**Kick-off: 3D-printed body-powered prosthetic arm, right side**

Our customer is a limb-fitting charity that makes and repairs arms for its own patients. It needs a printed, body-powered arm for adults whose limb is missing below the elbow. Their own elbow is sound and bends 130 degrees. It plans 40 arms a year, each scaled to its wearer. There is to be no battery.

Design to this wearer. The other arm measures 255 mm from elbow axis to wrist, 56 mm across the wrist and 88 mm across the knuckles. The residual limb ends about 60 mm short of the wrist. With padding, the elbow is 78 mm wide and the upper arm 90 mm. Nothing may reach more than 160 mm above the elbow axis, or it rubs at the armpit.

What the arm must do:
- Pick up and hold a full half-litre bottle, 0.5 kg and up to 65 mm across.
- Keep hold of it with the arm bent or straight, without steady effort.
- Pinch small things between thumb and index. Aim for 15 N, which good commercial hands reach.
- Adapt to uneven objects, and open by itself when released.
- Turn at the wrist 90 degrees each way, set by the other hand, and stay there.
- Leave the elbow its full bend, and ask no more than 3 N m of any joint of the body.
- Weigh under 650 g without straps.

The wearer puts it on alone, with one hand. It is worn all day, indoors and out, in light rain. Nothing hard may press on the limb.

The charity's fitters replace worn pieces at the bench with hand tools, in half an hour at most.

The maker is a small 3D-printing workshop. Its filament printer cannot take a piece as long as an adult forearm, and it does not print rubbery filament.

---

**What the wearer can give, and what the hand needs**

1. *Loads.* The bottle weighs 0.5 × 9.81 = 4.9 N. On bare plastic with a friction of 0.3, the pads must press with 4.9 / 0.3 = 16 N in all. Its centre lies about 46 mm off the forearm's axis, so the wrist must hold 4.9 × 0.046 = 0.23 N m. The worst case for the cords is a hand whose digits are all blocked while the elbow goes on bending. I estimate 275 N in the main cord there.

2. *Power from the elbow.* A shoulder harness would also work, but it puts a cable across the back and a loop round the other shoulder, to be sorted out with one hand. The sound elbow is already inside the product. A cuff on the upper arm and a shell on the forearm meet at a hinge, and bending it draws one cord.

3. *Open forearm.* A closed socket fits only one limb shape. I use a 3 mm shell, open on top, with slots for straps that draw it in over the padding. The ears stand 80 mm apart, against 78 mm for the padded elbow. The limb leaves only 60 mm free at the wrist, so the mechanism goes into the palm.

**Making 130 degrees of elbow fit a hand that shuts early**

4. *A cam instead of a drum.* The empty hand needs about 12 mm of cord to shut. A round drum with a 9.5 mm lever would take 12 / 9.5 = 1.26 rad, or 72 degrees of elbow. A 19 mm drum shuts the hand in about 35 degrees, but at full bend it asks 275 × 0.019 = 5.2 N m. The cuff therefore carries a cam whose lever starts at 19 mm and falls to 9.5 mm. At full bend it asks 275 × 0.0095 = 2.6 N m.

5. *Somewhere for the rest of the cord to go.* The cam draws about 33.5 mm in 130 degrees, so some 21 mm is left once the hand has shut. Braided cord hardly stretches, and without give the elbow would stop. The tension spring of decision 8 takes part of it. A compression spring in the cuff takes the rest: it gives from 9.5 N/mm × 5 mm = 47.5 N on and has 20 mm of travel. A 7 mm square pin and an M3 screw inside it set the cord's length, 6 mm out and 12 mm in. As drawn, the open hand passes only about 57 mm, so the fitter lets the cord out until a 65 mm bottle passes. The index's two joints can each go back 15 degrees, or 0.26 rad, and lie 88 and 51 mm from its tip. That opens the hand by up to 0.26 × (88 + 51) = 36 mm more, where 8 mm are needed. Even with all digits at their open stops it takes only about 3 mm of cord.

6. *Elbow bolts.* The cord pulls 4.5 mm outside the ear. In the bolt's 10 mm threaded section that is 275 × 4.5 / 98 mm³ = 13 MPa. Doubled for the thread's notch it is 26 MPa, and sintered nylon breaks at about 45 MPa. Its life under repeated bending is to be tested.

**Sharing one pull among five digits**

7. *Balance bars.* If all cords were tied together, the first digit to touch would stop the others. Two tilting bars share the pull instead. On the secondary bar the finger side sits 11 mm from the main cord and the thumb 23 mm, so the thumb gets 11 / 34 = 32%. The primary bar's arms are 14 and 28 mm, which gives index and middle finger two thirds of the rest. Their common cord is hitched to its post, so the index keeps the pair's whole share in a pinch. The ring and little fingers' cord slides, and evens itself out.

8. *Grip latch.* To hold with a straight arm, the secondary bar rides on a rack with 2 mm teeth, and a sprung pawl holds the rack. A tension spring between the bars lies on the hand's side of the latch and stores the grip. The pawl's handle lies in a dish below the skin and moves along the hand, so leaning on the palm does not work it.

**Finger joints without hinge pins**

9. *Rubber links.* A steel pin would need a separate elastic to reopen each joint. A flat polyurethane bar along the axis, held in the tongue and in both cheeks of the fork, twists and does that inside the finger's width. Its windows line up at the open stop, 15 degrees back from rest, so a resting finger still pulls its cord taut. Rubber should not carry cord thrust. A greased journal of 5.8 mm radius with 0.15 mm of play takes it. Each finger bends at two joints, and its last bend is rigid.

**A wrist with a cord through its middle**

10. *Hollow bolt.* A clamped wrist must be loosened and tightened at every change. A 24 × 3 mm printed thread turns by hand and leaves a 6 mm bore, so the cord runs on the roll axis and hardly changes length. Turning 90 degrees moves the hand 3 / 4 = 0.75 mm, which the 1.5 mm seam allows. A squeezed sponge ring holds the setting by friction.

11. *Cord route.* From the bolt's trumpet mouth the main cord leaves through the wall over a round bar of 5 mm radius, centred 39 mm from the wrist face and so clear of the limb. Two guides with rounded mouths lead it to the cam. The main cord is 1.4 mm braid of 1900 N, or 950 N at a knot, against 275 N. The digits have 0.8 mm braid.

**How each family is made at 40 a year**

- *Hand, cuff, bars, wrist pieces:* PETG on the filament printer, with no tooling, so each arm can be scaled. Layers run along the digits and the cuff's arms. The bars, the latch pieces, the wrist bolt and the tensioner pin are solid. Pivot and pin holes are drilled to size.
- *Forearm:* too long for that printer, and a joint in its 3 mm wall would lie against the limb. It is sintered in PA12 in its final shape. The elbow bolts share the job.
- *Links:* laser-cut from cast polyurethane sheet, Shore 85A. The sponge ring is cut from neoprene sheet.
- *Springs:* stainless wire for the latch, zinc-flake-coated music wire for the other two.
- *Bought:* M4 cover bolts, M3 tensioner screw, washers, heat-set inserts, lock screw, dowel and spring pins, cord.

**Assembly**

1. Glue the plug and its four keys into the forearm's collar. Screw in the wrist bolt, lock it with the radial screw and glue on the sponge ring.
2. Hook the spring between the bars and glue in its pins.
3. Join each digit's end to its base with a wetted link, and push in the fingers' knuckle links.
4. Fit the latch spring, pawl, pin and rack in the palm. Slide in the fingers, fit the thumb, then lay in the bars, string the digits and lead the main cord out through the neck.
5. Close the cover with two bolts, feed the main cord through the wrist bolt and out of the forearm's port, and screw the hand onto the wrist.
6. Load the cuff's barrel, glue its cap and bolt the cuff to the ears.
7. Thread the main cord through the two guides and under the cam's bridge, tie it and, with the elbow straight, take up the slack only so far that the hand still opens by itself for a 65 mm bottle.

For service, two bolts free the cover. Each finger then lifts out once its cord is untied.

**Check against the brief**

The model that follows does not yet have the redesigned spring between the bars. That spring and the trial with a 65 mm bottle hold up its release.

- *Arm sizes:* met; 255 mm, 56 mm and 88 mm.
- *Padded limb:* room met; 80 mm between the ears for 78 mm, and 93 mm inside the cuff for 90 mm. The bolts end 0.3 mm short of the ears' inner faces. Padding and straps are not in the model, so a full day's wear must show that nothing hard presses through.
- *Reach above the elbow:* met, 143 mm of the 160 mm allowed.
- *Bottle, 0.5 kg, also held with the arm straight:* to be tested. I estimate 2.5 times the needed grip at 90 degrees of elbow, and 1.7 times on the latch, where the rack runs back up to 2.6 mm before a tooth bears.
- *Bottle, 65 mm:* to be tested, with the cord let out as in decision 5; as drawn, the hand passes only about 57 mm. With the cord let out it shuts later, and the loss of grip and pinch has to be measured.
- *Pinch of 15 N:* missed. I estimate 8 N at 90 degrees and 11 N at full bend. More would cost elbow effort: with the pull scaled up for 15 N at full bend, blocked digits would ask about 2.7 × 15 / 11 = 3.7 N m, over the 3 N m allowed. Question to the charity: will 8 to 11 N do, less what the wider cord setting costs?
- *Uneven objects, opening by itself:* provided by bars and links; to be tested.
- *Wrist:* 90 degrees each way met; holding 0.23 N m to be tested.
- *Elbow:* full bend met with an empty hand, as the hinge has no stop and the cuff spring uses about 13 of its 20 mm. With all digits blocked it uses an estimated 19 mm, to be tested. The spring then pulls 9.5 × (5 + 19) = 228 N, and friction on the cam has to make up the rest of the 275 N. If the elbow stops short, the spring needs a longer travel before release. Effort is an estimated 2.7 N m at most, to be tested.
- *Mass:* estimated at 540 g, to be weighed.
- *Putting on with one hand, half-hour repairs:* to be tested.
- *Light rain:* to be tested. The latch's spring pin is stainless, as its hole runs right through the palm and oiled steel would need care there.

Trade-offs I accept: the links are wear parts, and the sintered forearm cannot be re-formed if the limb changes.

Not accepted: the hooks of the spring between the bars are highly stressed, at an estimated 1000 MPa, and one that breaks drops what the hand holds. The spring must be redesigned for a lower hook stress and outlast its service interval in a cycling test; it may need more room in the palm.

design.py (build123d, millimetres) builds the pieces and their assembly, and ends with product, the parts list, where each made piece names the folder of its shop programs. Its other words: bodies: what moves as one, the first standing still; joins: how the copies of a body hold; joints: a tree, each at 0 in the pose drawn; holds_by: the pair that keeps a setting, or hand, or load; flexible: thin and springy; stops: copies that meet at the end of a range; couples: gears, screws, belts and cables; followers: pushed along until they touch; springs: their two ends; cables: drawn only; order: each copy with the way it comes from, and how far; show: about six seconds of the product at work; stands: false if it is held, hung or bolted down; mounted: what a wall, door or bench holds; comes_out: pulls right out; bends: pressed aside as the other moves; limbs: a latch, tab or flap that bends as part of its piece; yearly: how many are made in a year; spec: the ratings, loads, sizes and flows of such a product; turn: leaves its place by turning; lead: screwed in along its way; drives: what moves each axis; tools: tool points with their payload. Part 1 of 3:

FILE: design.py
"""Thermoform version, right side: a printed, body-powered prosthesis for a limb missing below the elbow."""
import math
from functools import cache

from build123d import *


GAP = 0.4  # between printed pieces that move on each other
SLIDE_PLAY = 0.3  # on each side of a printed slide
FIT = 0.2  # between printed pieces that are pushed together
CORD_D, MAIN_CORD_D, CHANNEL_D = 0.8, 1.4, 2.4  # braided UHMWPE fishing line of 650 N and of 1900 N, half that at a knot, and its channels
LIP_R = 3  # wherever a cord turns out of a channel

# Forearm: x from the wrist face to the elbow, z from the wrist axis.
AXIS_HEIGHT = 68.7
WRIST_R, WALL, COLLAR_L = 28, 3, 22
ELBOW_X, ELBOW_DROP, ELBOW_RANGE = 255, 11, 130
# A row of a sculpted skin: x, z, tilt, y0, y1, depth below z, height above z, fullness (2 is an ellipse).
FOREARM_ROWS = [
    (-40, 0, 0, -28, 28, 28, 28, 2), (26, 0, 0, -28, 28, 28, 28, 2), (50, 0, 0, -29, 29, 28, 30, 2),
    (80, 0, 0, -32, 32, 29, 36, 2), (112, 0, 0, -37, 37, 31, 44, 2), (145, 0, 0, -41, 41, 34, 52, 2),
    (180, 0, 0, -43, 43, 39, 60, 2.1), (215, -2, 0, -45, 45, 43, 68, 2.2), (260, -4, 0, -46, 46, 45, 72, 2.2)]
FOREARM_EDGE = [(24, 32), (24.5, 24), (27, 16), (33, 9), (48, 4), (78, 1.5), (113, 0.5), (143, -1), (163, 2), (179, 9),
                (193, 14), (216, 17), (236, 17), (247, 13), (252, 5)]
FOREARM_END, RIM_R = [(252, -24), (246, -34), (243, -55)], 1
STRAP_SLOT_W, STRAP_SLOT_LEAN = 5, 20
STRAP_SLOTS = [((42, -5), (89, -7), 28), ((112, -8.5), (150, -9.5), 37)]  # both ends, and the wall's y there; each leaves a bar of 6 for its strap
CURVED_SLOT, CURVED_SLOT_W = [(180, -2), (206, 4), (239, 4)], 6
EAR_R, EAR_IN, EAR_OUT, EAR_BLEND = 18.5, 40, 48, 24
RIB_L, RIB_W, RIB_RISE = 44, 13, 4
LOBE_R, LOBE_OUT, LOBE_TOP, LOBE_STEP = 24, 43.5, 8, -22  # the lobe of the far ear keeps the cord off the skin; its top and its step in degrees
LOBE_RIM = [(26.5, -28), (23, -65), (23, -120)]  # radius and angle, below the step
GUIDES = [((42, 21.5, -21.5), (65, 22.5, -22.5)), ((120, 30, -22), (147, 34, -23))]
GUIDE_D, GUIDE_MOUTH_R = 7, 1.5
KEY_X, KEY_L, KEY_W, KEY_DEPTH, KEY_COUNT = 12, 7, 4.5, 8, 4
KEY_PANEL = 11, 9, 0.4  # the shallow recess round each window
PORT_ANGLE = 135  # from the top, over the far side: cord port and lock screw

# Wrist
SEAM_W, HAND_ROLL, WRIST_RANGE = 1.5, 25, 90
WRIST_THREAD = THREAD_D, THREAD_PITCH, THREAD_DEPTH = 24, 3, 1.3  # round printed thread
THREAD_PLAY = 0.3
BOLT_IN_PLUG, BOLT_IN_PALM, BOLT_BORE = 17, 21, 6
BOLT_HEX, BOLT_HOLES, FLARE_R, FLARE_ANGLE = 8, 4, 10, 53
RING_T, RING_SQUEEZE = 10, 3.3
PLUG_R, PLUG_FACE, PLUG_BOSS_D, LEDGE = WRIST_R - WALL - FIT, RING_T - RING_SQUEEZE - SEAM_W, 30, 1.5
LOCK_X, LOCK_SEAT, LOCK_D, LOCK_L, LOCK_PILOT = 11, 24.5, 2.9, 16, 2.3
PORT_LIP, PORT_LIP_R, PORT_L, PORT_W = (39, 24.4), 5, 10, 3.4  # the round bar at the end of the cord port: its x and radius from the axis

# Cuff: x from the elbow axis up the arm, z from the elbow axis.
CUFF_HALF, CUFF_DEPTH, CUFF_CORNER, CUFF_FROM, CUFF_TO = 49.5, 41, 41, 53, 143
ARM_IN, ARM_OUT, ARM_H, HUB_R = 48.5, 58, 21, 12
RAIL_TOP, RAIL_LOW, RAIL_END_R, RAIL_EDGE_R = 15, -3, 6, 2
ARM_LOW = {1: [(24, RAIL_LOW)], -1: [(24, -ARM_H / 2), (46, RAIL_LOW)]}  # lower and upper edge of the far and the near side arm
ARM_TOP = {1: [(38, 13), (24, 13)], -1: [(35, ARM_H / 2)]}
# The main cord winds on a cam on the far arm's hub, behind the ear. Its nose shuts the hand early, and its small base then gears the elbow down
CAM_Y, CAM_R, CAM_NOSE, CAM_NOSE_R, CAM_FROM, CAM_TO = 52.5, 8.8, (12.5, 250), 6.3, 90, 280  # the nose's centre by radius and angle; the groove's ends in degrees
CAM_GROOVE_H, CAM_GROOVE_W, CAM_EYE_W = 4, 4.8, 6  # a bridge over the groove keeps the cord in it while the latch leaves it slack
CUFF_SLOT_FROM, CUFF_SLOT_TO, CUFF_SLOT_W, CUFF_SLOT_Z = 59, 138, 4, (9.5, 2)
ELBOW_HOLE_D, ELBOW_BOLT_D, ELBOW_BOLT_AF, ELBOW_BOLT_HEAD, ELBOW_BOLT_PLAY = 12.5, 12, 15, 4.5, 0.3
ELBOW_THREAD, ELBOW_THREAD_PLAY, ELBOW_CONE = (11, 2, 1), 0.25, 1.6  # diameter, pitch and depth; the shoulder's cone
TENSIONER_Y, TENSIONER_Z, TENSIONER_W, TENSIONER_TIP, TENSIONER_EYE, TENSIONER_POST_D = 55, -13, 7, 45, 4, 4.4
TENSIONER_SLACK, TENSIONER_STROKE, OVERTRAVEL = 6, 12, 20
TENSIONER_SCREW_D, TENSIONER_SCREW_L, TENSIONER_PITCH, TENSIONER_WASHER, PAN_HEAD = 3, 25, 0.5, (3.2, 15, 1.5), (5.6, 2.4)
COIL_WIRE, COIL_D, COIL_TURNS, COIL_FREE, COIL_L = 2.2, 15, 12, 63, 58  # the tensioner's spring
BARREL_BORE, BARREL_R, BARREL_NOSE_R, CAP_SEAT_D, CAP_L, CAP_HOLE = 16.5, 10.3, 7, 17.5, 6.5, 5
TENSIONER_HEAD = CUFF_TO - CAP_L
TENSIONER_SEAT = TENSIONER_HEAD - TENSIONER_WASHER[2]
COIL_FROM, TENSIONER_L = TENSIONER_SEAT - COIL_L, TENSIONER_SEAT - TENSIONER_STROKE - TENSIONER_TIP

# Hand: x from the wrist face to the fingers, y toward the thumb, z out of the back of the hand.
PALM_ROWS = [
    (-24, 0, 0, -28, 28, 28, 28, 2), (2, 0, 0, -28, 28, 28, 28, 2), (14, 0, 0, -28, 28, 28, 28.5, 2), (26, 0, 0, -29, 29.5, 28, 29.5, 2.2),
    (35, 0, 0, -30, 29.5, 27.5, 27, 2.1), (44, 0, 0, -31.5, 30.5, 27, 26, 2.1), (62, 1, 0, -36, 34, 27, 25, 2.2), (90, 2, 0, -42, 39, 25, 25, 2.4),
    (114, 3, 0, -44, 42, 26, 25, 2.7), (132, 4, 0, -44, 44, 18, 24, 3.1), (144, 4, 0, -44, 44, 14, 22, 3.4),
    (161, 4, 0, -42, 42, 11, 16, 3.6)]
MOUNT_ROWS = [
    (28, -3, 0, -14, 17, 21, 14, 2), (54, -8, 14, -14, 28, 25, 16, 2), (72, -15, 30, -6, 37, 24, 22, 2),
    (87, -25, 45, 8, 44, 21, 26, 2), (98, -35, 54, 15, 48, 18, 18, 2), (111, -51, 54, 22, 49, 13, 13, 2)]
MOUNT_BLEND, NOSE_BLEND = 12, 3
COVER_X, COVER_Z, COVER_TILT, COVER_WALL = 38, 5.3, 1.5, 2.4
ROOM_FLOOR, ROOM_FROM, ROOM_TO = -6, 41, 120
NICHE_FROM, NICHE_Y, NICHE_H = 29, (-14.5, 17), 12  # the room runs on under the neck
NECK_HOLLOW_X, NECK_HOLLOW_R = (5.5, 22), (15.5, 24)  # between the thread's boss and the skin
ROOM_PLAN = [(ROOM_FROM, NICHE_Y[0]), (52, NICHE_Y[0]), (52, -28), (80, -35), (ROOM_TO, -39), (ROOM_TO, 38), (80, 34), (52, 29.3), (ROOM_FROM, 27.3)]
COVER_BOLTS, COVER_WASHER = [(87, 0), (8, -19.5)], (4.3, 9, 0.8)  # on the cover's face
COVER_BOLT_D, COVER_BOLT_L, COVER_THREAD, COVER_BOSS_W, SPIGOT_D, SPIGOT_H = 4, 25, 10, 12, 8, 1.6
COVER_INSERT_D, COVER_INSERT_L, COVER_INSERT_HOLE_L = 5.6, 8.1, 9.6  # the hole of an M4 heat-set insert that is 6.3 over its knurl
TENSIONER_INSERT_D, TENSIONER_INSERT_L = 4, 6

# Digits: every joint is a fork and tongue on an elastomer link that lies along the axis and twists. A greased journal round the link takes the cord's thrust.
KNUCKLE_X, KNUCKLE_Z, KNUCKLE_R, FINGER_PITCH = 143, 4, 15, 21
FINGER_RANGE, THUMB_BASE_RANGE, THUMB_END_RANGE = (-15, 75), (-5, 60), (-5, 70)
# place across the palm, lengths and slopes of the three phalanges, girth, extra height at the knuckle
FINGERS = {
    "Index": (1.5, (43, 27, 26), (22, 51, 81), 1, 0), "Middle": (0.5, (50, 32, 30), (18, 52, 82), 1, 3.5),
    "Ring": (-0.5, (46, 29, 28), (8, 57, 78), 0.95, 3), "Little": (-1.5, (34, 22, 23), (16, 38, 62), 0.9, -1)}
FINGER_TONGUE, FINGER_CHEEK_R, FINGER_TONGUE_R, HORN_BLUNT, CHEEK_EDGE_R = 7.6, 11.5, 9, 0.6, 0.5
THUMB_AT, THUMB_YAW, THUMB_PITCH, THUMB_ROLL = (97, 32, -35), 18, 50, -116
THUMB_BASE_L, THUMB_END_L, THUMB_TONGUE, THUMB_LINK_TURN = 39, 40, 12, -32
THUMB_BASE_R, THUMB_BASE_REACH, THUMB_END_R, THUMB_END_REACH = 17, 9.5, 11, 9
THUMB_ROWS = [
    (-15, 0, 0, -15, 16, 14, 18, 2.2), (0, 0, 0, -15, 16, 14, 17, 2.2), (18, 0, 0, -14, 13, 13, 14, 2.2),
    (39, 0, 0, -12, 12, 11, 11.5, 2.2), (55, -1, 0, -11, 10, 10, 9, 2.2), (67, 0, -8, -9, 8, 10, 8, 2.2)]
THUMB_PAD, THUMB_PAD_SLOPE, THUMB_PAD_TURN = 22, 30, 30  # the flat that the index presses on: from the end joint, toward the tip, toward the index
JOURNAL_R, JOURNAL_PLAY, TRUNNION_L = 5.8, 0.15, 3
SADDLE_FROM, SADDLE_TO = -12, 45  # degrees: the thrust stays between them as a joint curls
LINK_W, LINK_T = 8, 4
# A link: length, middle anchor, end anchors, width of the webs
LINKS = {"Finger": (18.5, 3.2, 2, 3.5), "Little": (16.5, 3.2, 2, 2.5), "Thumb base": (30, 7, 6.5, 6), "Thumb end": (22, 6, 3, 6)}
END_LINKS = {"Index": "Finger", "Middle": "Finger", "Ring": "Little", "Little": "Little", "Thumb": "Thumb end"}
LINK_PRESS, LINK_BARB, LINK_LEAD, LINK_CLAMP, LINK_RAMP = 0.1, 0.4, 0.3, 0.2, 35  # on each side; the ramp in degrees
# Centres of the lips that a digit's cord runs over, each from its own joint: behind and ahead of the knuckle, behind and ahead of the end joint
PALM_LIP = (-KNUCKLE_R - LIP_R, -11)
LIPS = {"Index": (PALM_LIP, (16, -10.5), (-15, -8), (13, -4)), "Middle": (PALM_LIP, (16, -9), (-17, -8), (15, -5.5)),
        "Ring": (PALM_LIP, (16, -9), (-21, -8), (15, -5.5)), "Little": (PALM_LIP, (15, -8), (-13.5, -8), (14, -5.5)),
        "Thumb": ((-13, -15), (13, -13), (-16, -11.5), (13, -6))}
GROOVE_W, GROOVE_HUB, SIDE_LIP_R, TIE_L, TIE_W, TIE_POST_D = 2.8, 4.2, 5, 12, 5, 4.6

# Balance bars on the floor of the palm: two plates each, with round posts between them for the cords and a pin for the link spring
BAR_Y, BAR_T, BAR_SLOT, BAR_HUB_R, KEEPERS, KEEPER_T = 2, 8, 3, 6.5, [(42, 9), (53, -18)], 2  # a keeper: from x, at y
PRIMARY_X, PRIMARY_ARMS, PRIMARY_END_R, PRIMARY_POST_D, PRIMARY_PEG_D, PRIMARY_PEG_H = 109, (14, -28), 5, 8, 8, 6
PRIMARY_OPEN, PRIMARY_STROKE, PRIMARY_TILT = 4, 26, 30
SECONDARY_X, SECONDARY_LINK, SECONDARY_THUMB, SECONDARY_POST_D, THUMB_POST_D = 60, -11, 23, 6, 5
SECONDARY_PEG_D, SECONDARY_PEG_H, SECONDARY_EYE_R, SECONDARY_TILT = 9, 10.5, 4.5, (-35, 42)
PEG_GROOVE_Y, PEG_GROOVE_W = BAR_Y + PRIMARY_ARMS[0], PRIMARY_PEG_D + 2 * SLIDE_PLAY
# In the floor: a groove for the primary bar's peg, a trough for the link spring and two pockets for lightness, each by from, to, y, width and depth
FLOOR_POCKETS = [(44, PRIMARY_X + PRIMARY_OPEN + PRIMARY_END_R, PEG_GROOVE_Y, PEG_GROOVE_W, 10), (44, 76, -8.5, 9, 4), (56, 80, PEG_GROOVE_Y, PEG_GROOVE_W, 19), (35, 72, BAR_Y, 8, 17.5)]
BAR_Z, THUMB_PORT, THUMB_PORT_R = ROOM_FLOOR + FIT + BAR_T / 2, (84, 25.5, -13.5), 5
PIN_D, PIN_WALL, LATCH_PIN_L = 4, 0.5, 14  # the latch's slotted spring pin, ISO 13337
BAR_PIN_D, BAR_PIN_HOLE = 3, 3.1  # the bars' dowel pins, ISO 2338
LINK_WIRE, LINK_SPRING_D, LINK_COILS, LINK_COIL_L, LINK_PRELOAD = 2, 15, 7, 17.3, 0.5  # its whole turns; the stretch as fitted
HOOK_R, HOOK_WRAP, HOOK_TAIL, HOOK_LEAD, HOOK_RISE = 4, 230, 4, 4.5, 0.3  # on the wire's centre line; the rise is the drawn-in quarter turn's
LINK_SPRING_L = math.hypot(PRIMARY_X - SECONDARY_X, SECONDARY_LINK) + BAR_PIN_D + 2 * LINK_WIRE  # over both hooks

# Grip latch in the floor of the palm: a rack carries the secondary bar, and a pawl swings into its teeth from the little finger's side
RACK_W, RACK_T, RACK_DROP, RACK_AHEAD, RACK_OPEN, RACK_STROKE = 14, 7, 4.4, 47.5, 4, 22
RACK_BOSS_FRONT, RACK_BUTTRESS_L, RACK_BUTTRESS_W = 8, 10, 5.5  # the boss's front is measured from the peg's axis
TOOTH_PITCH, TOOTH_DEPTH, TOOTH_LAND, TOOTH_LEAN, PAWL_TEETH = 2, 1.4, 0.4, 10, 4
LATCH_X, PAWL_OFFSET, PAWL_L, PAWL_T, PAWL_HUB_R, PAWL_BACK, PAWL_SWING = 103, 5.2, 22, 6, 4.5, -8, 10  # the offset is from its pin to the rack's side
HANDLE_X, HANDLE_END, HANDLE_BEVEL, PAWL_SLIP = (-10, -4.8), -25.5, 4, 11  # from the pin; the pawl is laid in so far off its place, and slid home
DISH, DISH_R = [(87, -37, -16), (102, -37, -16)], 8  # for a fingertip, round the handle
SPRING_X, SPRING_WIRE, SPRING_D, SPRING_COILS, SPRING_FREE, SPRING_L = -17.3, 0.35, 4, 12, 18, 9
LEAF_R, LEAF_TURN, LEAF_L, LEAF_T, LEAF_GAP, DETENT_H, DETENT_CATCH, DETENT_FLANK = 29.8, 34, 14, 1.8, 1.6, 1.3, 0.9, 50

FOREARM = Pos(0, 0, AXIS_HEIGHT)
PIVOT = Pos(ELBOW_X, 0, -ELBOW_DROP)
ELBOW = FOREARM * PIVOT
TENSIONER = Pos(0, TENSIONER_Y, TENSIONER_Z) * Rot(0, 90, 0)  # on the cuff, with z up the arm
PORT = Rot(-PORT_ANGLE, 0, 0)
ROLL = Rot(-HAND_ROLL, 0, 0) * Rot(0, 0, 180)
HAND = FOREARM * ROLL
COVER = Pos(COVER_X, 0, COVER_Z) * Rot(0, -COVER_TILT, 0)
THUMB = Pos(THUMB_AT) * Rot(0, 0, THUMB_YAW) * Rot(0, THUMB_PITCH, 0) * Rot(THUMB_ROLL, 0, 0)
THUMB_END = Pos(THUMB_BASE_L, 0, 0)
THUMB_FLAT = Rot(-THUMB_PAD_TURN, 0, 0) * Rot(0, -THUMB_PAD_SLOPE, 0) * Pos(0, 0, -THUMB_PAD)
RACK, LATCH = Pos(SECONDARY_X, BAR_Y, ROOM_FLOOR), Pos(LATCH_X, BAR_Y - RACK_W / 2 - PAWL_OFFSET, ROOM_FLOOR - RACK_DROP - PAWL_T / 2)
SPRING = LATCH * Pos(SPRING_X, PAWL_BACK - SPRING_L, 0) * Rot(-90, 0, 0)
PAWL = LATCH * Rot(0, 0, LEAF_TURN)  # the pawl's own y runs along its leaf
PRIMARY, SECONDARY = Pos(PRIMARY_X, BAR_Y, BAR_Z), Pos(SECONDARY_X, BAR_Y, BAR_Z)
LINK_PINS = [SECONDARY * Pos(0, SECONDARY_LINK, 0), PRIMARY]
LINK_SPRING = Location(Plane(LINK_PINS[0].position, x_dir=(0, 0, 1), z_dir=PRIMARY.position - LINK_PINS[0].position)) * Pos(0, 0, -BAR_PIN_D / 2 - LINK_WIRE)
BACK = Rot(0, 0, 180)
FAR = 150  # cutters reach this far past the work


def knuckle(name):
    """The finger's knuckle on the palm, square to the hand."""
    return Pos(KNUCKLE_X, FINGERS[name][0] * FINGER_PITCH, KNUCKLE_Z)


def base_place(name):
    return THUMB if name == "Thumb" else knuckle(name) * Rot(0, FINGERS[name][2][0], 0)


def end_place(name):
    return base_place(name) * (THUMB_END if name == "Thumb" else middle_joint(name))


def middle_joint(name):
    """The finger's end piece on its base piece."""
    _, lengths, slopes, _, _ = FINGERS[name]
    return Pos(lengths[0], 0, 0) * Rot(0, slopes[1] - slopes[0], 0)


def polar(r, angle):
    return r * math.cos(math.radians(angle)), r * math.sin(math.radians(angle))


def turned(x, z, angle):
    return tuple(Vector(x, z).rotate(Axis.Z, angle))[:2]


def spot(place, *point):
    return (place * Pos(*point)).position


# ---------------------------------------------------------------- sculpted skins

def section(x, z, tilt, y0, y1, below, above, n):
    """A rounded outline in two halves, which meet at its lowest and highest points."""
    place, half, edges = Pos(x, (y0 + y1) / 2, z) * Rot(0, tilt, 0), (y1 - y0) / 2, []
    for way in (1, -1):
        points = []
        for k in range(13):
            up, side = polar(way, 180 + 15 * k)
            r = (abs(side) ** n + abs(up) ** n) ** (-1 / n)
            points.append(spot(place, 0, r * side * half, r * up * (above if up > 0 else below)))
        pace = 3 + way
        tangents = [Vector(0, turn * way * half * math.radians(15) / pace, 0) for turn in (-1, 1)]
        edges.append(Edge.make_spline(points, tangents, parameters=[pace * k for k in range(13)], scale=False))
    return Wire(edges)


def skin(rows, count=44):
    """A smooth solid through the rows, lofted at even steps on curves that never overshoot them."""
    steps = [math.hypot(b[0] - a[0], b[1] - a[1], b[4] - a[4]) for a, b in zip(rows, rows[1:])]
    rates = [[(v - u) / h for u, v in zip(a, b)] for a, b, h in zip(rows, rows[1:], steps)]
    slopes = [rates[0], *([2 * p * q / (p + q) if p * q > 0 else 0 for p, q in zip(a, b)] for a, b in zip(rates, rates[1:])), rates[-1]]
    sections = []
    for i in range(count):
        s, k = i * sum(steps) / (count - 1), 0
        while k < len(steps) - 1 and s > steps[k]:
            s, k = s - steps[k], k + 1
        t, h = s / steps[k], steps[k]
        sections.append(section(*((1 + 2 * t) * (1 - t) ** 2 * a + t * (1 - t) ** 2 * h * p + t * t * (3 - 2 * t) * b + t * t * (t - 1) * h * q
                                  for a, b, p, q in zip(rows[k], rows[k + 1], slopes[k], slopes[k + 1]))))
    return Solid.make_loft(sections)


def inset(rows, wall):
    return [(x, z, tilt, y0 + wall, y1 - wall, below - wall, above - wall, n) for x, z, tilt, y0, y1, below, above, n in rows]


def domed(rows, depth):
    """The rows, closed by a fingertip of that depth."""
    x, z, tilt, y0, y1, below, above, n = rows[-1]
    tip = []
    for angle in (25, 45, 62, 80):
        f, rise = polar(1, angle)
        dx, dz = polar(depth * rise, -tilt)
        tip.append((x + dx, z + dz, tilt, y0 * f, y1 * f, below * f, above * f, 2))
    return rows + tip


@cache
def finger_skin(name):
    """The whole finger, from its knuckle, with x along the first phalanx."""
    _, (first, second, third), slopes, girth, crown = FINGERS[name]
    bend, curl = slopes[1] - slopes[0], slopes[2] - slopes[0]
    middle = middle_joint(name)
    last = middle * Pos(second, 0, 0) * Rot(0, curl - bend, 0)
    level = Rot(0, -slopes[0], 0)
    stations = [  # on which phalanx, how far along it, tilt, half width, palm side, back
        (level, -18, -slopes[0], 9.5, 11, 18 + crown), (level, -5, -slopes[0], 9.8, 12, 21 + crown),
        (Pos(), 5, -slopes[0] / 2, 9.8, 12.5, 17 + crown),
        (Pos(), 0.45 * first, 0, 9.6, 11.5, 12.5 + crown / 2), (Pos(), first - 9, 0, 9.3, 10.4, 9.8), (middle, 0, bend / 2, 9.3, 10.2, 9.2),
        (middle, 9, bend, 9, 9.3, 8.4), (middle, second - 7, bend, 8.5, 8.2, 7.8), (last, 0, (bend + curl) / 2, 8.4, 8, 8),
        (last, 8, curl, 8.3, 8, 7.6), (last, third - 8, curl - 6, 7.6, 7.4, 6.8)]
    rows = [(spot(on, s, 0, 0).X, spot(on, s, 0, 0).Z, tilt, -half * girth, half * girth, palm * girth, back * girth, 2.2)
            for on, s, tilt, half, palm, back in stations]
    return skin(domed(rows, 8))


@cache
def thumb_skin():
    return skin(domed(THUMB_ROWS, THUMB_BASE_L + THUMB_END_L - THUMB_ROWS[-1][0]))


@cache
def hand_skin():
    """Palm and cover in one, with the knuckles rounded about their axis."""
    nose = [Vector(KNUCKLE_X, KNUCKLE_Z) + Vector(polar(KNUCKLE_R, a)) for a in (58, 0, -88)]
    with BuildPart() as hand:
        add(skin(PALM_ROWS))
        split(bisect_by=Plane.YZ.offset(SEAM_W))
        with BuildSketch(Plane.XZ):
            with BuildLine():
                ThreePointArc(*nose)
                rise = TangentArc(nose[0], (KNUCKLE_X - 35, 33), tangent=polar(1, 58 + 90))
                Polyline(rise @ 1, (FAR + 50, 50), (FAR + 50, -50), (nose[2].X, -50), nose[2])
            make_face()
        extrude(amount=FAR, both=True, mode=Mode.SUBTRACT)
        fillet(hand.edges(Select.NEW), NOSE_BLEND)
    return hand.part


# ---------------------------------------------------------------- cutters that the joints share; the axis is y, the fork lies toward +x

def across(sketch, y0, y1):
    """A side outline as a prism from y0 to y1."""
    return Solid.extrude(Plane.XZ.offset(-y0) * sketch.face(), (0, y1 - y0, 0))


def rod(a, b, d):
    return Solid.make_cylinder(d / 2, (Vector(b) - Vector(a)).length, Plane(a, z_dir=Vector(b) - Vector(a)))


def taper(r, centre, end_r):
    """A circle about the origin, a smaller one about centre, and the tangents between them."""
    centre = Vector(centre)
    left, right = (centre.normalized().rotate(Axis.Z, side * math.degrees(math.acos((r - end_r) / centre.length))) for side in (1, -1))
    with BuildSketch() as outline:
        Circle(r)
        with Locations(centre):
            Circle(end_r)
        Polygon(*(tuple(p)[:2] for p in (right * r, centre + right * end_r, centre + left * end_r, left * r)), align=None)
    return outline.sketch


def bell_mouth(a, b, d):
    """A channel from a to b, with its mouth at a rounded all round."""
    way = Vector(b) - Vector(a)
    with BuildPart() as channel:
        with BuildSketch(Plane.XZ) as half:
            Polygon((0, -LIP_R), (d / 2 + LIP_R + FIT, -LIP_R), (d / 2 + LIP_R + FIT, 0), (d / 2, 0), (d / 2, way.length), (0, way.length), align=None)
            fillet(half.vertices().sort_by_distance((d / 2, 0))[0], LIP_R)
        revolve()
    return Plane(a, z_dir=way) * channel.part


def web_places(kind):
    """The length of a link's two webs, and where they lie."""
    length, middle, end, _ = LINKS[kind]
    web = (length - middle) / 2 - end
    return web, [(0, side * (middle + web) / 2, 0) for side in (1, -1)]


def web_room(kind):
    """Round, so that a link's two webs can twist."""
    web, places = web_places(kind)
    with BuildPart() as room:
        with Locations(*places):
            Cylinder(math.hypot(LINKS[kind][3], LINK_T) / 2 + 0.15, web, rotation=(90, 0, 0))
    return room.part.solids()


def link_seat(kind, tongue, reach):
    """The window that grips a link's anchors by their edges. Every mouth is a funnel, so that some 20 N push the link in;
    two ramped barbs then close behind its middle anchor and centre it."""
    length, middle, end, _ = LINKS[kind]
    grip, barb = (LINK_W - 2 * LINK_PRESS, LINK_T), (LINK_W - 2 * LINK_BARB, LINK_T)
    mouth = (LINK_W + 2 * LINK_LEAD, LINK_T + 2 * LINK_LEAD)
    half = [(middle / 2, grip), (middle / 2 + 0.7, barb), (tongue / 2 + GAP / 2, mouth), (length / 2 - end, grip),
            (length / 2 - 0.6, grip), (length / 2 + 0.2, mouth), (reach, mouth)]
    with BuildPart() as seat:
        for y, size in [*((-y, size) for y, size in half[::-1]), *half]:
            with BuildSketch(Plane.XZ.offset(y)):
                Rectangle(*size)
        loft(ruled=True)
        add(web_room(kind))
    return seat.part


def trunnion_seat(ramp=0):
    """The bearing of a knuckle's two trunnions: the palm has the ramp that they come down, and the cover caps them."""
    half = FINGER_TONGUE / 2 + TRUNNION_L + SLIDE_PLAY
    with BuildSketch() as side:
        Circle(JOURNAL_R + JOURNAL_PLAY)
        if ramp:
            Rectangle(ramp, 2 * (JOURNAL_R + JOURNAL_PLAY), rotation=LINK_RAMP, align=(Align.MIN, Align.CENTER))
    return across(side.sketch, -half, half)


def knuckle_pocket(pad=False):
    """A knuckle's link slides down a ramp into the palm, and the cover's pad clamps it there."""
    half, level, top, span = LINK_W / 2 + FIT, LINK_T / 2 - LINK_CLAMP, 5, LINKS["Finger"][0] / 2
    ramp = lambda z: half + (z + level) / math.tan(math.radians(LINK_RAMP))
    with BuildSketch() as side:
        if pad:
            Polygon((FIT - half, level), (half, level), (half, -0.6), (ramp(-0.6) - GAP, -0.6), (ramp(top) - GAP, top), (FIT - half, top), align=None)
        else:
            Polygon((-half, -level), (half, -level), (ramp(top), top), (-half, top), align=None)
    with BuildPart() as pocket:
        add(across(side.sketch, -span, span) if pad else across(side.sketch, -span - FIT, span + FIT))
        add(web_room("Finger"), mode=Mode.SUBTRACT if pad else Mode.ADD)
    return pocket.part


def fork_slot(tongue, reach, saddle=True):
    """The saddle at its end rides on the tongue's hub, and so keeps cheeks and shoulders apart under load."""
    with BuildSketch() as side:
        with Locations((reach + GAP, 0)):
            Rectangle(2 * reach + 20, 4 * reach, align=(Align.MAX, Align.CENTER))
        if saddle:
            Polygon((0, 0), polar(2 * reach, SADDLE_FROM), polar(2 * reach, SADDLE_TO), align=None, mode=Mode.SUBTRACT)
            Circle(JOURNAL_R + JOURNAL_PLAY)
    return across(side.sketch, -tongue / 2 - GAP, tongue / 2 + GAP)


def fork_room(tongue, reach, cheek, back, palm, stretch, saddle=True):
    """What the fork takes from the piece with the tongue. The shoulders end at x = back and at the angle palm;
    the tongue has a round hub, and a horn that meets the saddle's top or the end of the slot when the joint is stretched."""
    with BuildSketch() as beside:
        Polygon((0, 0), polar(FAR, palm), polar(FAR, -60), (FAR, 0), (FAR, FAR), (back, FAR), (back, 0), align=None)
        Circle(cheek + GAP)
    with BuildSketch() as ahead:
        add(beside.sketch)
        Circle(JOURNAL_R if saddle else reach, mode=Mode.SUBTRACT)
        Rectangle(FAR, 2 * FAR, align=(Align.MAX, Align.CENTER), mode=Mode.SUBTRACT)
        horn = reach + GAP - 0.02
        foot = (reach + GAP) * math.tan(math.radians(SADDLE_TO)) if saddle else reach / 4
        Polygon((-FAR, 0), (0, 0), (horn, foot), (horn, FAR), (-FAR, FAR), align=None, rotation=stretch, mode=Mode.SUBTRACT)
    with BuildPart() as room:
        add(across(beside.sketch, tongue / 2, 40))
        add(across(beside.sketch, -40, -tongue / 2))
        add(across(ahead.sketch, -tongue / 2, tongue / 2))
    return room.part


def cheeks(cheek, lean):
    """All behind a fork's round cheeks."""
    with BuildSketch() as behind:
        Rectangle(FAR, FAR, rotation=lean, align=(Align.MAX, Align.CENTER))
        Circle(cheek, mode=Mode.SUBTRACT)
    return across(behind.sketch, -40, 40)


def curl_room(width, depth, hub, tongue=0):
    """Room for the palm side of the next piece when it is curled along +x; the hub stays, and the tongue's neck in its slot."""
    with BuildPart() as room:
        with BuildSketch(Plane.YZ):
            RectangleRounded(width, 2 * depth, 0.42 * min(width, 2 * depth))
        extrude(amount=40)
        Cylinder(hub, FAR, rotation=(90, 0, 0), mode=Mode.SUBTRACT)
        if tongue:
            Box(2 * hub + GAP / 2, tongue, FAR, mode=Mode.SUBTRACT)
        else:
            fillet(room.edges(Select.NEW), GAP + FIT)
            split(bisect_by=Plane.XY, keep=Keep.BOTTOM)
    return room.part


def cord_way(lips, roof, width=GROOVE_W):
    """A channel under the roof. Its floor ends in round lips, and beyond them it is open to the palm side, so that the cord can cut the corner."""
    with BuildSketch() as side:
        Polygon((roof[0][0], -25), (roof[-1][0], -25), *roof[::-1], align=None)
        with BuildSketch(mode=Mode.SUBTRACT):
            Polygon((lips[0][0], -30), (lips[-1][0], -30), *lips[::-1], align=None)
            offset(amount=LIP_R)
    return across(side.sketch, -width / 2, width / 2)


def over(lip, height=CHANNEL_D):
    return lip[0], lip[1] + LIP_R + height


def tie_pocket():
    """In the pad of a digit, from its centre line out: the cord is knotted round the post."""
    with BuildPart() as pocket:
        with BuildSketch(Plane.XY.offset(1)):
            SlotOverall(TIE_L, TIE_W)
        extrude(amount=-15)
        with Locations((0, 0, -3.2)):
            Cylinder(TIE_POST_D / 2, 2 * TIE_W, rotation=(90, 0, 0), mode=Mode.SUBTRACT)
    return pocket.part


def tie_place(name):
    """On the end piece."""
    if name == "Thumb":
        return Pos(THUMB_END_L - 17, 0, -1)
    _, lengths, slopes, _, _ = FINGERS[name]
    return Pos(lengths[1], 0, 0) * Rot(0, slopes[2] - slopes[1], 0) * Pos(lengths[2] - 17, 0, 0)


def base_length(name):
    return THUMB_BASE_L if name == "Thumb" else FINGERS[name][1][0]


def base_lips(name):
    _, first, (x, z), _ = LIPS[name]
    return [first, (base_length(name) + x, z)]


def tie_entry(name):
    """Where the cord's channel ends in the pocket."""
    return spot(tie_place(name), 2 - TIE_L / 2, 0, -2)


def base_cord_way(name):
    lips, length = base_lips(name), base_length(name)
    return cord_way(lips, [(-20, -GROOVE_HUB), (4, -GROOVE_HUB), *map(over, lips), (length + 3, -GROOVE_HUB), (length + 20, -GROOVE_HUB)])


def end_cord_way(name):
    lip, entry = LIPS[name][3], tie_entry(name)
    last = entry.X, entry.Z - CHANNEL_D / 2 - LIP_R
    return [cord_way([lip, last], [(0, over(lip)[1]), over(lip), over(last)]), tie_place(name) * tie_pocket()]


# ---------------------------------------------------------------- digits

def finger_base(name):
    """Its windows line up with the forks' when the finger is stretched to its stops, so at rest the links pull against the cord and keep it taut."""
    _, _, slopes, girth, _ = FINGERS[name]
    stretch, curl = FINGER_RANGE
    bend, middle, palm = slopes[1] - slopes[0], middle_joint(name), Rot(0, -slopes[0], 0) * BACK
    with BuildPart() as base:
        add(finger_skin(name))
        add(palm * fork_room(FINGER_TONGUE, KNUCKLE_R - GAP, KNUCKLE_R, -KNUCKLE_R - 0.2, 270, -stretch, saddle=False), mode=Mode.SUBTRACT)
        Cylinder(JOURNAL_R, FINGER_TONGUE + 2 * TRUNNION_L, rotation=(90, 0, 0))  # the knuckle's trunnions
        add(middle * fork_room(FINGER_TONGUE, FINGER_TONGUE_R * girth, FINGER_CHEEK_R * girth, -5, 270 + bend / 2, -stretch), mode=Mode.SUBTRACT)
        add(middle * Rot(0, curl, 0) * curl_room(24, 9.8 * girth + GAP, FINGER_TONGUE_R * girth, FINGER_TONGUE), mode=Mode.SUBTRACT)
        for joint, kind, width in ((palm, "Finger", FINGER_TONGUE + 2 * TRUNNION_L), (middle, END_LINKS[name], FINGER_TONGUE)):
            add(joint * Rot(0, stretch, 0) * link_seat(kind, width, 12), mode=Mode.SUBTRACT)
        add(base_cord_way(name), mode=Mode.SUBTRACT)
        split(bisect_by=Plane.YZ.offset(base.part.bounding_box().max.X - HORN_BLUNT), keep=Keep.BOTTOM)
    return base.part


def finger_end(name):
    _, _, slopes, girth, _ = FINGERS[name]
    with BuildPart() as end:
        add(middle_joint(name).inverse() * finger_skin(name))
        add(cheeks(FINGER_CHEEK_R * girth, (slopes[1] - slopes[0]) / 2), mode=Mode.SUBTRACT)
        add(fork_slot(FINGER_TONGUE, FINGER_TONGUE_R * girth), mode=Mode.SUBTRACT)
        fillet(end.edges(Select.NEW), CHEEK_EDGE_R)
        add(link_seat(END_LINKS[name], FINGER_TONGUE, 12), mode=Mode.SUBTRACT)
        add(end_cord_way(name), mode=Mode.SUBTRACT)
    return end.part


def make_index_base():
    return finger_base("Index")


def make_middle_base():
    return finger_base("Middle")


def make_ring_base():
    return finger_base("Ring")


def make_little_base():
    return finger_base("Little")


def make_index_end():
    return finger_end("Index")


def make_middle_end():
    return finger_end("Middle")


def make_ring_end():
    return finger_end("Ring")


def make_little_end():
    return finger_end("Little")


def make_thumb_base():
    with BuildPart() as base:
        add(thumb_skin())
        add(BACK * fork_room(THUMB_TONGUE, THUMB_BASE_REACH, THUMB_BASE_R, -12.5, 270, -THUMB_BASE_RANGE[0]), mode=Mode.SUBTRACT)
        add(THUMB_END * fork_room(THUMB_TONGUE, THUMB_END_REACH, THUMB_END_R, -6.5, 270, -THUMB_END_RANGE[0]), mode=Mode.SUBTRACT)
        add(THUMB_END * Rot(0, THUMB_END_RANGE[1], 0) * curl_room(30, 11 + GAP, THUMB_END_REACH, THUMB_TONGUE), mode=Mode.SUBTRACT)
        add(Rot(0, THUMB_LINK_TURN - THUMB_BASE_RANGE[0], 0) * link_seat("Thumb base", THUMB_TONGUE, 16), mode=Mode.SUBTRACT)
        add(THUMB_END * Rot(0, THUMB_END_RANGE[0], 0) * link_seat("Thumb end", THUMB_TONGUE, 16), mode=Mode.SUBTRACT)
        add(base_cord_way("Thumb"), mode=Mode.SUBTRACT)
        split(bisect_by=Plane.YZ.offset(base.part.bounding_box().max.X - HORN_BLUNT), keep=Keep.BOTTOM)
    return base.part


def make_thumb_end():
    """Its pad is flat and faces the index squarely, so that a pinch does not roll off it."""
    with BuildPart() as end:
        add(THUMB_END.inverse() * thumb_skin())
        add(cheeks(THUMB_END_R, 0), mode=Mode.SUBTRACT)
        add(fork_slot(THUMB_TONGUE, THUMB_END_REACH), mode=Mode.SUBTRACT)
        fillet(end.edges(Select.NEW), CHEEK_EDGE_R)
        split(bisect_by=Plane(THUMB_FLAT))
        add(link_seat("Thumb end", THUMB_TONGUE, 16), mode=Mode.SUBTRACT)
        add(end_cord_way("Thumb"), mode=Mode.SUBTRACT)
    return end.part


def link(kind):
    """Shore 85A polyurethane, with three anchors and two long webs that twist. At a finger's stop they are sheared by about 70%, a stretch of 40%
    where the sheet breaks at over 500%."""
    length, _, _, width = LINKS[kind]
    web, places = web_places(kind)
    with BuildPart() as bar:
        with BuildSketch():
            RectangleRounded(LINK_W, length, 0.8)
            with Locations(*places), GridLocations(LINK_W + width, 0, 2, 1):
                RectangleRounded(LINK_W, web, min(1.2, (LINK_W - width) / 2 - FIT), mode=Mode.SUBTRACT)
        extrude(amount=LINK_T / 2, both=True)
    return bar.part


def make_finger_link():
    return link("Finger")


def make_little_link():
    """For the end joints of the two slimmer fingers."""
    return link("Little")


def make_thumb_base_link():
    return link("Thumb base")


def make_thumb_end_link():
    return link("Thumb end")


# ---------------------------------------------------------------- palm

def thread(size, x0, x1, play):
    """A round right-hand thread along x, as prints have it: an off-centre circle that turns once in each pitch."""
    d, pitch, depth = size
    turns = range(math.floor(x0 / pitch), math.ceil(x1 / pitch))
    with BuildPart() as screw:
        with BuildSketch(Plane.YZ.offset(turns[0] * pitch), mode=Mode.PRIVATE) as circle:
            with Locations((depth / 2, 0)):
                Circle((d - depth) / 2 + play)
        turn = Solid.extrude_linear_with_rotation(circle.sketch.face(), (0, 0, 0), (pitch, 0, 0), 360)
        add([Pos(k * pitch, 0, 0) * turn for k in range(len(turns))])
        with Locations(((x0 + x1) / 2, 0, 0)):
            Box(x1 - x0, 2 * d, 2 * d, mode=Mode.INTERSECT)
    return screw.part


def cover_bolt(x, y):
    """Where the bolt's head bears on its washer, in the palm."""
    return COVER * Pos(x, y, COVER_THREAD - COVER_BOLT_L) * Rot(180, 0, 0)


def cover_washer(x, y):
    return cover_bolt(x, y) * Pos(0, 0, -COVER_WASHER[2])


def cover_bosses():
    """In plan, on the cover's face: each runs into the end wall beside it."""
    with BuildSketch() as bosses:
        with Locations(*((x + way * COVER_BOSS_W / 2, y) for (x, y), way in zip(COVER_BOLTS, (1, -1)))):
            RectangleRounded(2 * COVER_BOSS_W, COVER_BOSS_W, 1.5)
    return bosses.sketch


def palm_cord_way():
    """From a knuckle's slot into the room. Both sides of its mouth are round, as the cord runs on to the primary bar at a slant."""
    wall, floor = ROOM_TO - KNUCKLE_X, over(PALM_LIP, 0)[1]
    with BuildPart() as window:
        add(cord_way([(wall - 1, PALM_LIP[1]), PALM_LIP], [(x, floor + CHANNEL_D) for x in (wall - 1, 2 - KNUCKLE_R)]))
        with BuildSketch(Plane.XY.offset(floor)):
            with Locations((wall + SIDE_LIP_R, 0)):
                Rectangle(SIDE_LIP_R + 1, GROOVE_W + 4, align=(Align.MAX, Align.CENTER))
                with GridLocations(0, GROOVE_W + 2 * SIDE_LIP_R, 1, 2):
                    Circle(SIDE_LIP_R, mode=Mode.SUBTRACT)
        extrude(amount=CHANNEL_D)
    return window.part


def thumb_channel():
    """From the end of the thumb's slot up to the round lip in the floor of the palm."""
    mouth = spot(THUMB, -THUMB_BASE_REACH - GAP, 0, over(LIPS["Thumb"][0], GROOVE_W / 2)[1])
    x, z = polar(THUMB_PORT_R + GROOVE_W / 2, 25)
    return mouth, Vector(THUMB_PORT) + (x, 0, z)


def thumb_port():
    """Over this lip the thumb's cord turns to the rear, and runs on to the secondary bar."""
    x, y, z = THUMB_PORT
    with BuildSketch() as side:
        Polygon((x + 2, z), (x + THUMB_PORT_R + GROOVE_W + 1, z), (x + THUMB_PORT_R + GROOVE_W + 1, 0), (x - 12, 0), (x - 12, z + THUMB_PORT_R - 1),
                (x, z + THUMB_PORT_R - 1), align=None)
        with Locations((x, z)):
            Circle(THUMB_PORT_R, mode=Mode.SUBTRACT)
    return across(side.sketch, y - 2, y + 2)


def on_leaf(*points):
    """From the foot of the V on the pawl's leaf: x toward the pin, y along the leaf toward its root."""
    return [turned(x - LEAF_R, y, LEAF_TURN) for x, y in points]


def flank(height):
    return height / math.tan(math.radians(DETENT_FLANK))


def latch_pocket():
    """Open at the top, but for a ledge over the pawl's pin and a roof over its handle. A ridge in the rear wall keeps the pawl off;
    once past it, the V is free for more than the depth of a tooth, so only the spring acts."""
    front, rear, crest = HANDLE_X[1] + GAP, HANDLE_X[0] - 2, DETENT_CATCH - DETENT_H
    slope, mouth = math.tan(math.radians(PAWL_SWING)), PAWL_OFFSET + 1
    wall = on_leaf((LEAF_T + DETENT_CATCH + SLIDE_PLAY, -2), (-DETENT_H - GAP, -2), (-DETENT_H - GAP, -flank(GAP)), (crest, flank(DETENT_CATCH)),
                   (crest, flank(DETENT_CATCH) + 0.6), (-DETENT_H - GAP, 2 * flank(DETENT_CATCH + GAP) + GAP), (-DETENT_H - GAP, LEAF_L + 2))
    handle_way = lambda y: [(front, y), (rear + (y - PAWL_BACK) * slope, y), (rear, PAWL_BACK)]
    with BuildPart() as pocket:
        with BuildSketch(Plane.XY.offset(-PAWL_T / 2 - SLIDE_PLAY)):
            Polygon((front + 3.5, mouth), (front, 0), *handle_way(HANDLE_END + PAWL_SLIP - GAP), (wall[0][0], PAWL_BACK), *wall, (wall[-1][0], mouth), align=None)
        extrude(amount=15)
        with BuildSketch():
            Polygon((front, PAWL_BACK), *handle_way(HANDLE_END - 1), align=None)
            with Locations((PAWL_HUB_R + GAP, -PAWL_HUB_R - GAP)):
                RectangleRounded(4 * PAWL_HUB_R, 4 * PAWL_HUB_R, PAWL_HUB_R, align=(Align.MAX, Align.MIN))
        extrude(amount=PAWL_T / 2 + SLIDE_PLAY, both=True)
        add(rod((SPRING_X, PAWL_BACK, 0), (SPRING_X, PAWL_BACK - SPRING_L, 0), SPRING_D + GAP))
        Cylinder(PIN_D / 2, 24)  # right through, so that a punch drives the pin out
    return pocket.part


def finger_dish():
    a, b = map(Vector, DISH)
    with BuildPart() as dish:
        with BuildSketch():
            SlotCenterToCenter((b - a).length, 2 * DISH_R)
            split(bisect_by=Plane.XZ)
        revolve(axis=Axis.X)
    return Pos((a + b) / 2) * dish.part


def neck_hollow():
    """Two cells, with a rib above and below the thread. They open under the cover's rear wall, and their pointed ends print without support."""
    (x0, x1), (inner, outer) = NECK_HOLLOW_X, NECK_HOLLOW_R
    with BuildPart() as hollow:
        with BuildSketch():
            Polygon((x0, inner), (x1, inner), (x1 + 0.55 * (outer - inner), (inner + outer) / 2), (x1, outer), (x0, outer), align=None)
        revolve(axis=Axis.X)
        with BuildSketch(Plane.YZ.offset(x1)):
            Circle(outer)
            Circle(inner, mode=Mode.SUBTRACT)
            split(bisect_by=Plane.ZX.offset(ROOM_FLOOR + NICHE_H + COVER_WALL))
        extrude(amount=COVER_X + 1 - x1)
        Box(FAR, COVER_WALL, FAR, mode=Mode.SUBTRACT)
    return hollow.part

def make_palm():
    with BuildPart() as palm:
        add(hand_skin())
        # the ball of the thumb, blended in, ends in the round cheeks of its fork
        add(skin(MOUNT_ROWS))
        fillet(palm.edges(Select.NEW), MOUNT_BLEND)
        with BuildPart(mode=Mode.PRIVATE) as beyond:
            add(cheeks(THUMB_BASE_R, 0))
            with Locations((-4, 0, 0)):
                Box(60, 44, 44, align=(Align.MAX, Align.CENTER, Align.CENTER), mode=Mode.INTERSECT)
        add(THUMB * BACK * beyond.part, mode=Mode.SUBTRACT)
        add(THUMB * Rot(0, THUMB_BASE_RANGE[1], 0) * curl_room(29, 13.6, THUMB_BASE_R), mode=Mode.SUBTRACT)
        add(THUMB * BACK * fork_slot(THUMB_TONGUE, THUMB_BASE_REACH), mode=Mode.SUBTRACT)
        add(THUMB * Rot(0, THUMB_LINK_TURN, 0) * link_seat("Thumb base", THUMB_TONGUE, 28), mode=Mode.SUBTRACT)
        # the cover's seat, and the room for the balance bars
        with Locations(COVER):
            Box(FAR, FAR, FAR, align=(Align.MIN, Align.CENTER, Align.MIN), mode=Mode.SUBTRACT)
        with BuildSketch(Plane.XY.offset(ROOM_FLOOR)) as plan:
            Polygon(*ROOM_PLAN, align=None)
            fillet(plan.vertices(), 1.5)
        extrude(amount=25, mode=Mode.SUBTRACT)
        with Locations((NICHE_FROM, NICHE_Y[0], ROOM_FLOOR)):
            Box(ROOM_FROM + 2 - NICHE_FROM, NICHE_Y[1] - NICHE_Y[0], NICHE_H, align=Align.MIN, mode=Mode.SUBTRACT)
        for x0, x1, y, width, depth in FLOOR_POCKETS:
            with BuildSketch(Plane.XY.offset(ROOM_FLOOR)):
                with Locations(((x0 + x1) / 2, y)):
                    SlotOverall(x1 - x0, width)
            extrude(amount=-depth, mode=Mode.SUBTRACT)
        for x, y in COVER_BOLTS:
            with Locations(COVER * Pos(x, y, 0)):
                Cone(SPIGOT_D / 2, SPIGOT_D / 2 - 0.4, SPIGOT_H, align=(Align.CENTER, Align.CENTER, Align.MIN))
                Cylinder(2.25, FAR, mode=Mode.SUBTRACT)
            with Locations(cover_washer(x, y)):
                Cylinder(COVER_WASHER[1] / 2 + SLIDE_PLAY, 30, align=(Align.CENTER, Align.CENTER, Align.MIN), mode=Mode.SUBTRACT)
        # knuckles: with the cover off and its cord untied, each finger comes out by itself
        for name, (_, _, _, girth, _) in FINGERS.items():
            add(knuckle(name) * BACK * fork_slot(FINGER_TONGUE, KNUCKLE_R - GAP, saddle=False), mode=Mode.SUBTRACT)
            add(base_place(name) * Rot(0, FINGER_RANGE[1], 0) * curl_room(FINGER_PITCH - GAP, 12.4 * girth + GAP, KNUCKLE_R), mode=Mode.SUBTRACT)
            add(knuckle(name) * knuckle_pocket(), mode=Mode.SUBTRACT)
            add(knuckle(name) * trunnion_seat(KNUCKLE_R + 2), mode=Mode.SUBTRACT)
            add(knuckle(name) * palm_cord_way(), mode=Mode.SUBTRACT)
        add([bell_mouth(*thumb_channel(), GROOVE_W), thumb_port()], mode=Mode.SUBTRACT)
        # the latch: a channel for its rack, a pocket for its pawl and a dish round its handle
        with BuildSketch(Plane.XY.offset(ROOM_FLOOR)) as channel:
            rear, front = SECONDARY_X - RACK_W / 2 - RACK_STROKE, SECONDARY_X + RACK_AHEAD + RACK_OPEN
            with Locations(((rear + front) / 2, BAR_Y)):
                Rectangle(front - rear + FIT, RACK_W + 2 * SLIDE_PLAY)
            fillet(channel.vertices().group_by(Axis.X)[0], RACK_W / 2 - 1)
        extrude(amount=-RACK_DROP - RACK_T - FIT, mode=Mode.SUBTRACT)
        add([LATCH * latch_pocket(), finger_dish()], mode=Mode.SUBTRACT)
        # neck: the wrist thread with its run-out groove, the hollow round it, and the main cord's way on its axis
        add(ROLL.inverse() * thread(WRIST_THREAD, -BOLT_IN_PALM - 2.5, 0, THREAD_PLAY), mode=Mode.SUBTRACT)
        add(ROLL.inverse() * thread_mouth(-SEAM_W, -1), mode=Mode.SUBTRACT)
        add(rod((BOLT_IN_PALM + 1, 0, 0), (BOLT_IN_PALM + 3, 0, 0), THREAD_D + 4 * THREAD_PLAY), mode=Mode.SUBTRACT)
        add(neck_hollow(), mode=Mode.SUBTRACT)
        add(bell_mouth((NICHE_FROM, 0, -1), (0, 0, -1), BOLT_BORE), mode=Mode.SUBTRACT)
    return palm.part


def make_cover():
    with BuildPart() as cover:
        add(COVER.inverse() * hand_skin())
        with Locations((GAP, 0, 0)):
            Box(FAR, FAR, FAR, align=(Align.MIN, Align.CENTER, Align.MIN), mode=Mode.INTERSECT)
        with BuildPart(mode=Mode.SUBTRACT):
            add(COVER.inverse() * skin(inset(PALM_ROWS, COVER_WALL)))
            with BuildSketch(Plane.XZ):  # the hollow's front end slopes, and so prints without a bridge
                rear, front = GAP + COVER_WALL, KNUCKLE_X - KNUCKLE_R - COVER_X - COVER_WALL
                Polygon((rear, -1), (front + 1, -1), (front - 30, 30), (rear, 30), align=None)
            extrude(amount=FAR, both=True, mode=Mode.INTERSECT)
            extrude(cover_bosses(), amount=FAR, both=True, mode=Mode.SUBTRACT)
        with BuildPart():  # two ribs stiffen it and keep the bars on the floor
            for x, y in KEEPERS:
                with BuildSketch(mode=Mode.PRIVATE) as rib:
                    low, front = BAR_Z + BAR_T / 2 + GAP, KNUCKLE_X - KNUCKLE_R - 1.5
                    Polygon((x, COVER_Z + 1), (x + 4, low), (ROOM_TO - 2, low), (ROOM_TO - 2, 12), (front, 12), (front, 40), (x - 2, 40), (x - 2, COVER_Z + 3), align=None)
                add(COVER.inverse() * across(rib.sketch, y - KEEPER_T / 2, y + KEEPER_T / 2))
            add(COVER.inverse() * skin(inset(PALM_ROWS, COVER_WALL / 2)), mode=Mode.INTERSECT)
        for name in FINGERS:
            add(COVER.inverse() * knuckle(name) * knuckle_pocket(pad=True))
            add(COVER.inverse() * knuckle(name) * trunnion_seat(), mode=Mode.SUBTRACT)
            add(COVER.inverse() * knuckle(name) * BACK * fork_slot(FINGER_TONGUE, KNUCKLE_R - GAP, saddle=False), mode=Mode.SUBTRACT)
        with Locations(*COVER_BOLTS):
            Cylinder(SPIGOT_D / 2 + FIT, 2 * SPIGOT_H, mode=Mode.SUBTRACT)
            Cylinder(COVER_INSERT_D / 2, 2 * (SPIGOT_H + COVER_INSERT_HOLE_L), mode=Mode.SUBTRACT)
    return cover.part


def balance_bar(ends, posts, pin, peg, peg_d, peg_h):
    """Round ends (y, radius), posts (y, diameter) between its two plates, a hole at y = pin for the link spring's pin, and at y = peg the peg that it tilts about."""
    with BuildPart() as bar:
        with BuildSketch():
            add([taper(BAR_HUB_R, (0, y), r) for y, r in ends])
        extrude(amount=BAR_T / 2, both=True)
        with BuildSketch():
            Rectangle(FAR, FAR)
            for y, d in posts:
                with Locations((0, y)):
                    Circle(d / 2, mode=Mode.SUBTRACT)
        extrude(amount=BAR_SLOT / 2, both=True, mode=Mode.SUBTRACT)
        with Locations((0, peg, -BAR_T / 2)):
            Cylinder(peg_d / 2, peg_h, align=(Align.CENTER, Align.CENTER, Align.MAX))
        chamfer(bar.edges().sort_by(Axis.Z)[0], 0.4)
        with Locations((0, pin, 0)):
            Cylinder(BAR_PIN_HOLE / 2, FAR, mode=Mode.SUBTRACT)
    return bar.part


def make_primary_bar():
    """Each end carries the cord of two fingers, and the short one takes two thirds of the pull. There the cord is hitched and glued to its post,
    so that the index gets all of that share in a pinch; the other slides round its post, and evens out the ring and little fingers."""
    return balance_bar([(y, PRIMARY_END_R) for y in PRIMARY_ARMS], [(y, PRIMARY_POST_D) for y in PRIMARY_ARMS],
                       0, PRIMARY_ARMS[0], PRIMARY_PEG_D, PRIMARY_PEG_H)


def make_secondary_bar():
    """Gives the primary bar 68% of the main cord's pull and the thumb 32%. Its pin and two posts are in line, so the shares hold as it tilts."""
    return balance_bar([(SECONDARY_LINK, SECONDARY_EYE_R), (SECONDARY_THUMB, THUMB_POST_D / 2 + 0.5)], [(0, SECONDARY_POST_D), (SECONDARY_THUMB, THUMB_POST_D)],
                       SECONDARY_LINK, 0, SECONDARY_PEG_D, SECONDARY_PEG_H)


def link_hook():
    """The wire's centre line at one end of the link spring, from the tip of the hook to the coil.
    The coil's last quarter turn is drawn in, so that the shank runs close to the line of pull."""
    r, z = (LINK_SPRING_D - LINK_WIRE) / 2, (LINK_SPRING_L - LINK_COIL_L + LINK_WIRE) / 2
    past = HOOK_R + HOOK_LEAD - r
    corner, centre = Vector(0, math.hypot(past, HOOK_R), z - HOOK_RISE), Vector(0, 0, HOOK_R + LINK_WIRE / 2)
    leave = Rot(0, 0, 180 + math.degrees(math.atan(past / HOOK_R)))
    touch = centre + (corner - centre).normalized().rotate(Axis.X, -math.degrees(math.acos(HOOK_R / (corner - centre).length))) * HOOK_R
    half_way, tip = (centre + (touch - centre).rotate(Axis.X, -angle) for angle in (HOOK_WRAP / 2, HOOK_WRAP))
    with BuildLine() as hook:
        drawn_in = TangentArc(spot(leave, r - HOOK_R, -HOOK_R, z - HOOK_RISE), spot(leave, r, 0, z), tangent=spot(leave, 1, 0, 0))
        FilletPolyline(drawn_in @ 0, corner, touch, radius=HOOK_R)
        eye = ThreePointArc(touch, half_way, tip)
        Line(tip, tip + (eye % 1) * HOOK_TAIL)
    return hook.wire()


def make_link_spring():
    """9.2 N/mm, between the two bars, and so on the hand's side of the latch: it stores the grip when the main cord goes slack.
    Its long hooks keep the coil clear of the bars as they tilt."""
    hook = link_hook()
    with BuildPart() as spring:
        add(Pos(0, 0, (LINK_SPRING_L - LINK_COIL_L) / 2) * coil_spring(LINK_SPRING_D, LINK_WIRE, LINK_COIL_L))
        with BuildSketch(Plane(hook @ 0, z_dir=hook % 0)):
            Circle(LINK_WIRE / 2 - 0.01)
        end = sweep(path=hook)
        add(Pos(0, 0, LINK_SPRING_L) * Rot(0, 180, 0) * end)
    return spring.part


def tooth_gap(x, y):
    """A gap of the rack, which is also a tooth of the pawl, with its tip at x, y. It is steep to the rear and ramped to the front."""
    foot = x - TOOTH_DEPTH * math.tan(math.radians(TOOTH_LEAN))
    return (x, y), (foot, y - TOOTH_DEPTH), (foot + TOOTH_PITCH - TOOTH_LAND, y - TOOTH_DEPTH), (x + TOOTH_LAND, y)


def make_latch_teeth():
    """A rack that travels with the secondary bar, whose peg turns in its boss. Held by the pawl, it keeps the grip while the elbow straightens.
    The peg then bears on the front of the boss, which is square, and has a buttress on the side that the link spring leaves free."""
    with BuildPart() as rack:
        with BuildSketch(Plane.XY.offset(-RACK_DROP)):
            Rectangle(RACK_AHEAD, RACK_W, align=(Align.MIN, Align.CENTER))
            first = LATCH_X - PAWL_L - SECONDARY_X - PAWL_TEETH * TOOTH_PITCH / 2 - RACK_OPEN
            for k in range(int((RACK_AHEAD - first) / TOOTH_PITCH)):
                Polygon(*tooth_gap(first + k * TOOTH_PITCH, TOOTH_DEPTH - RACK_W / 2), align=None, mode=Mode.SUBTRACT)
        extrude(amount=-RACK_T)
        Cylinder(RACK_W / 2, RACK_DROP + RACK_T, align=(Align.CENTER, Align.CENTER, Align.MAX))
        Box(RACK_BOSS_FRONT, RACK_W, RACK_DROP, align=(Align.MIN, Align.CENTER, Align.MAX))
        with BuildSketch(Plane.XZ.offset(-RACK_W / 2)):
            Polygon((RACK_BOSS_FRONT, 0), (RACK_BOSS_FRONT, -RACK_DROP), (RACK_BOSS_FRONT + RACK_BUTTRESS_L, -RACK_DROP), align=None)
        extrude(amount=RACK_BUTTRESS_W)
        Hole((SECONDARY_PEG_D + SLIDE_PLAY) / 2)
        chamfer(rack.edges(Select.LAST).filter_by(GeomType.CIRCLE), 0.3)
    return rack.part
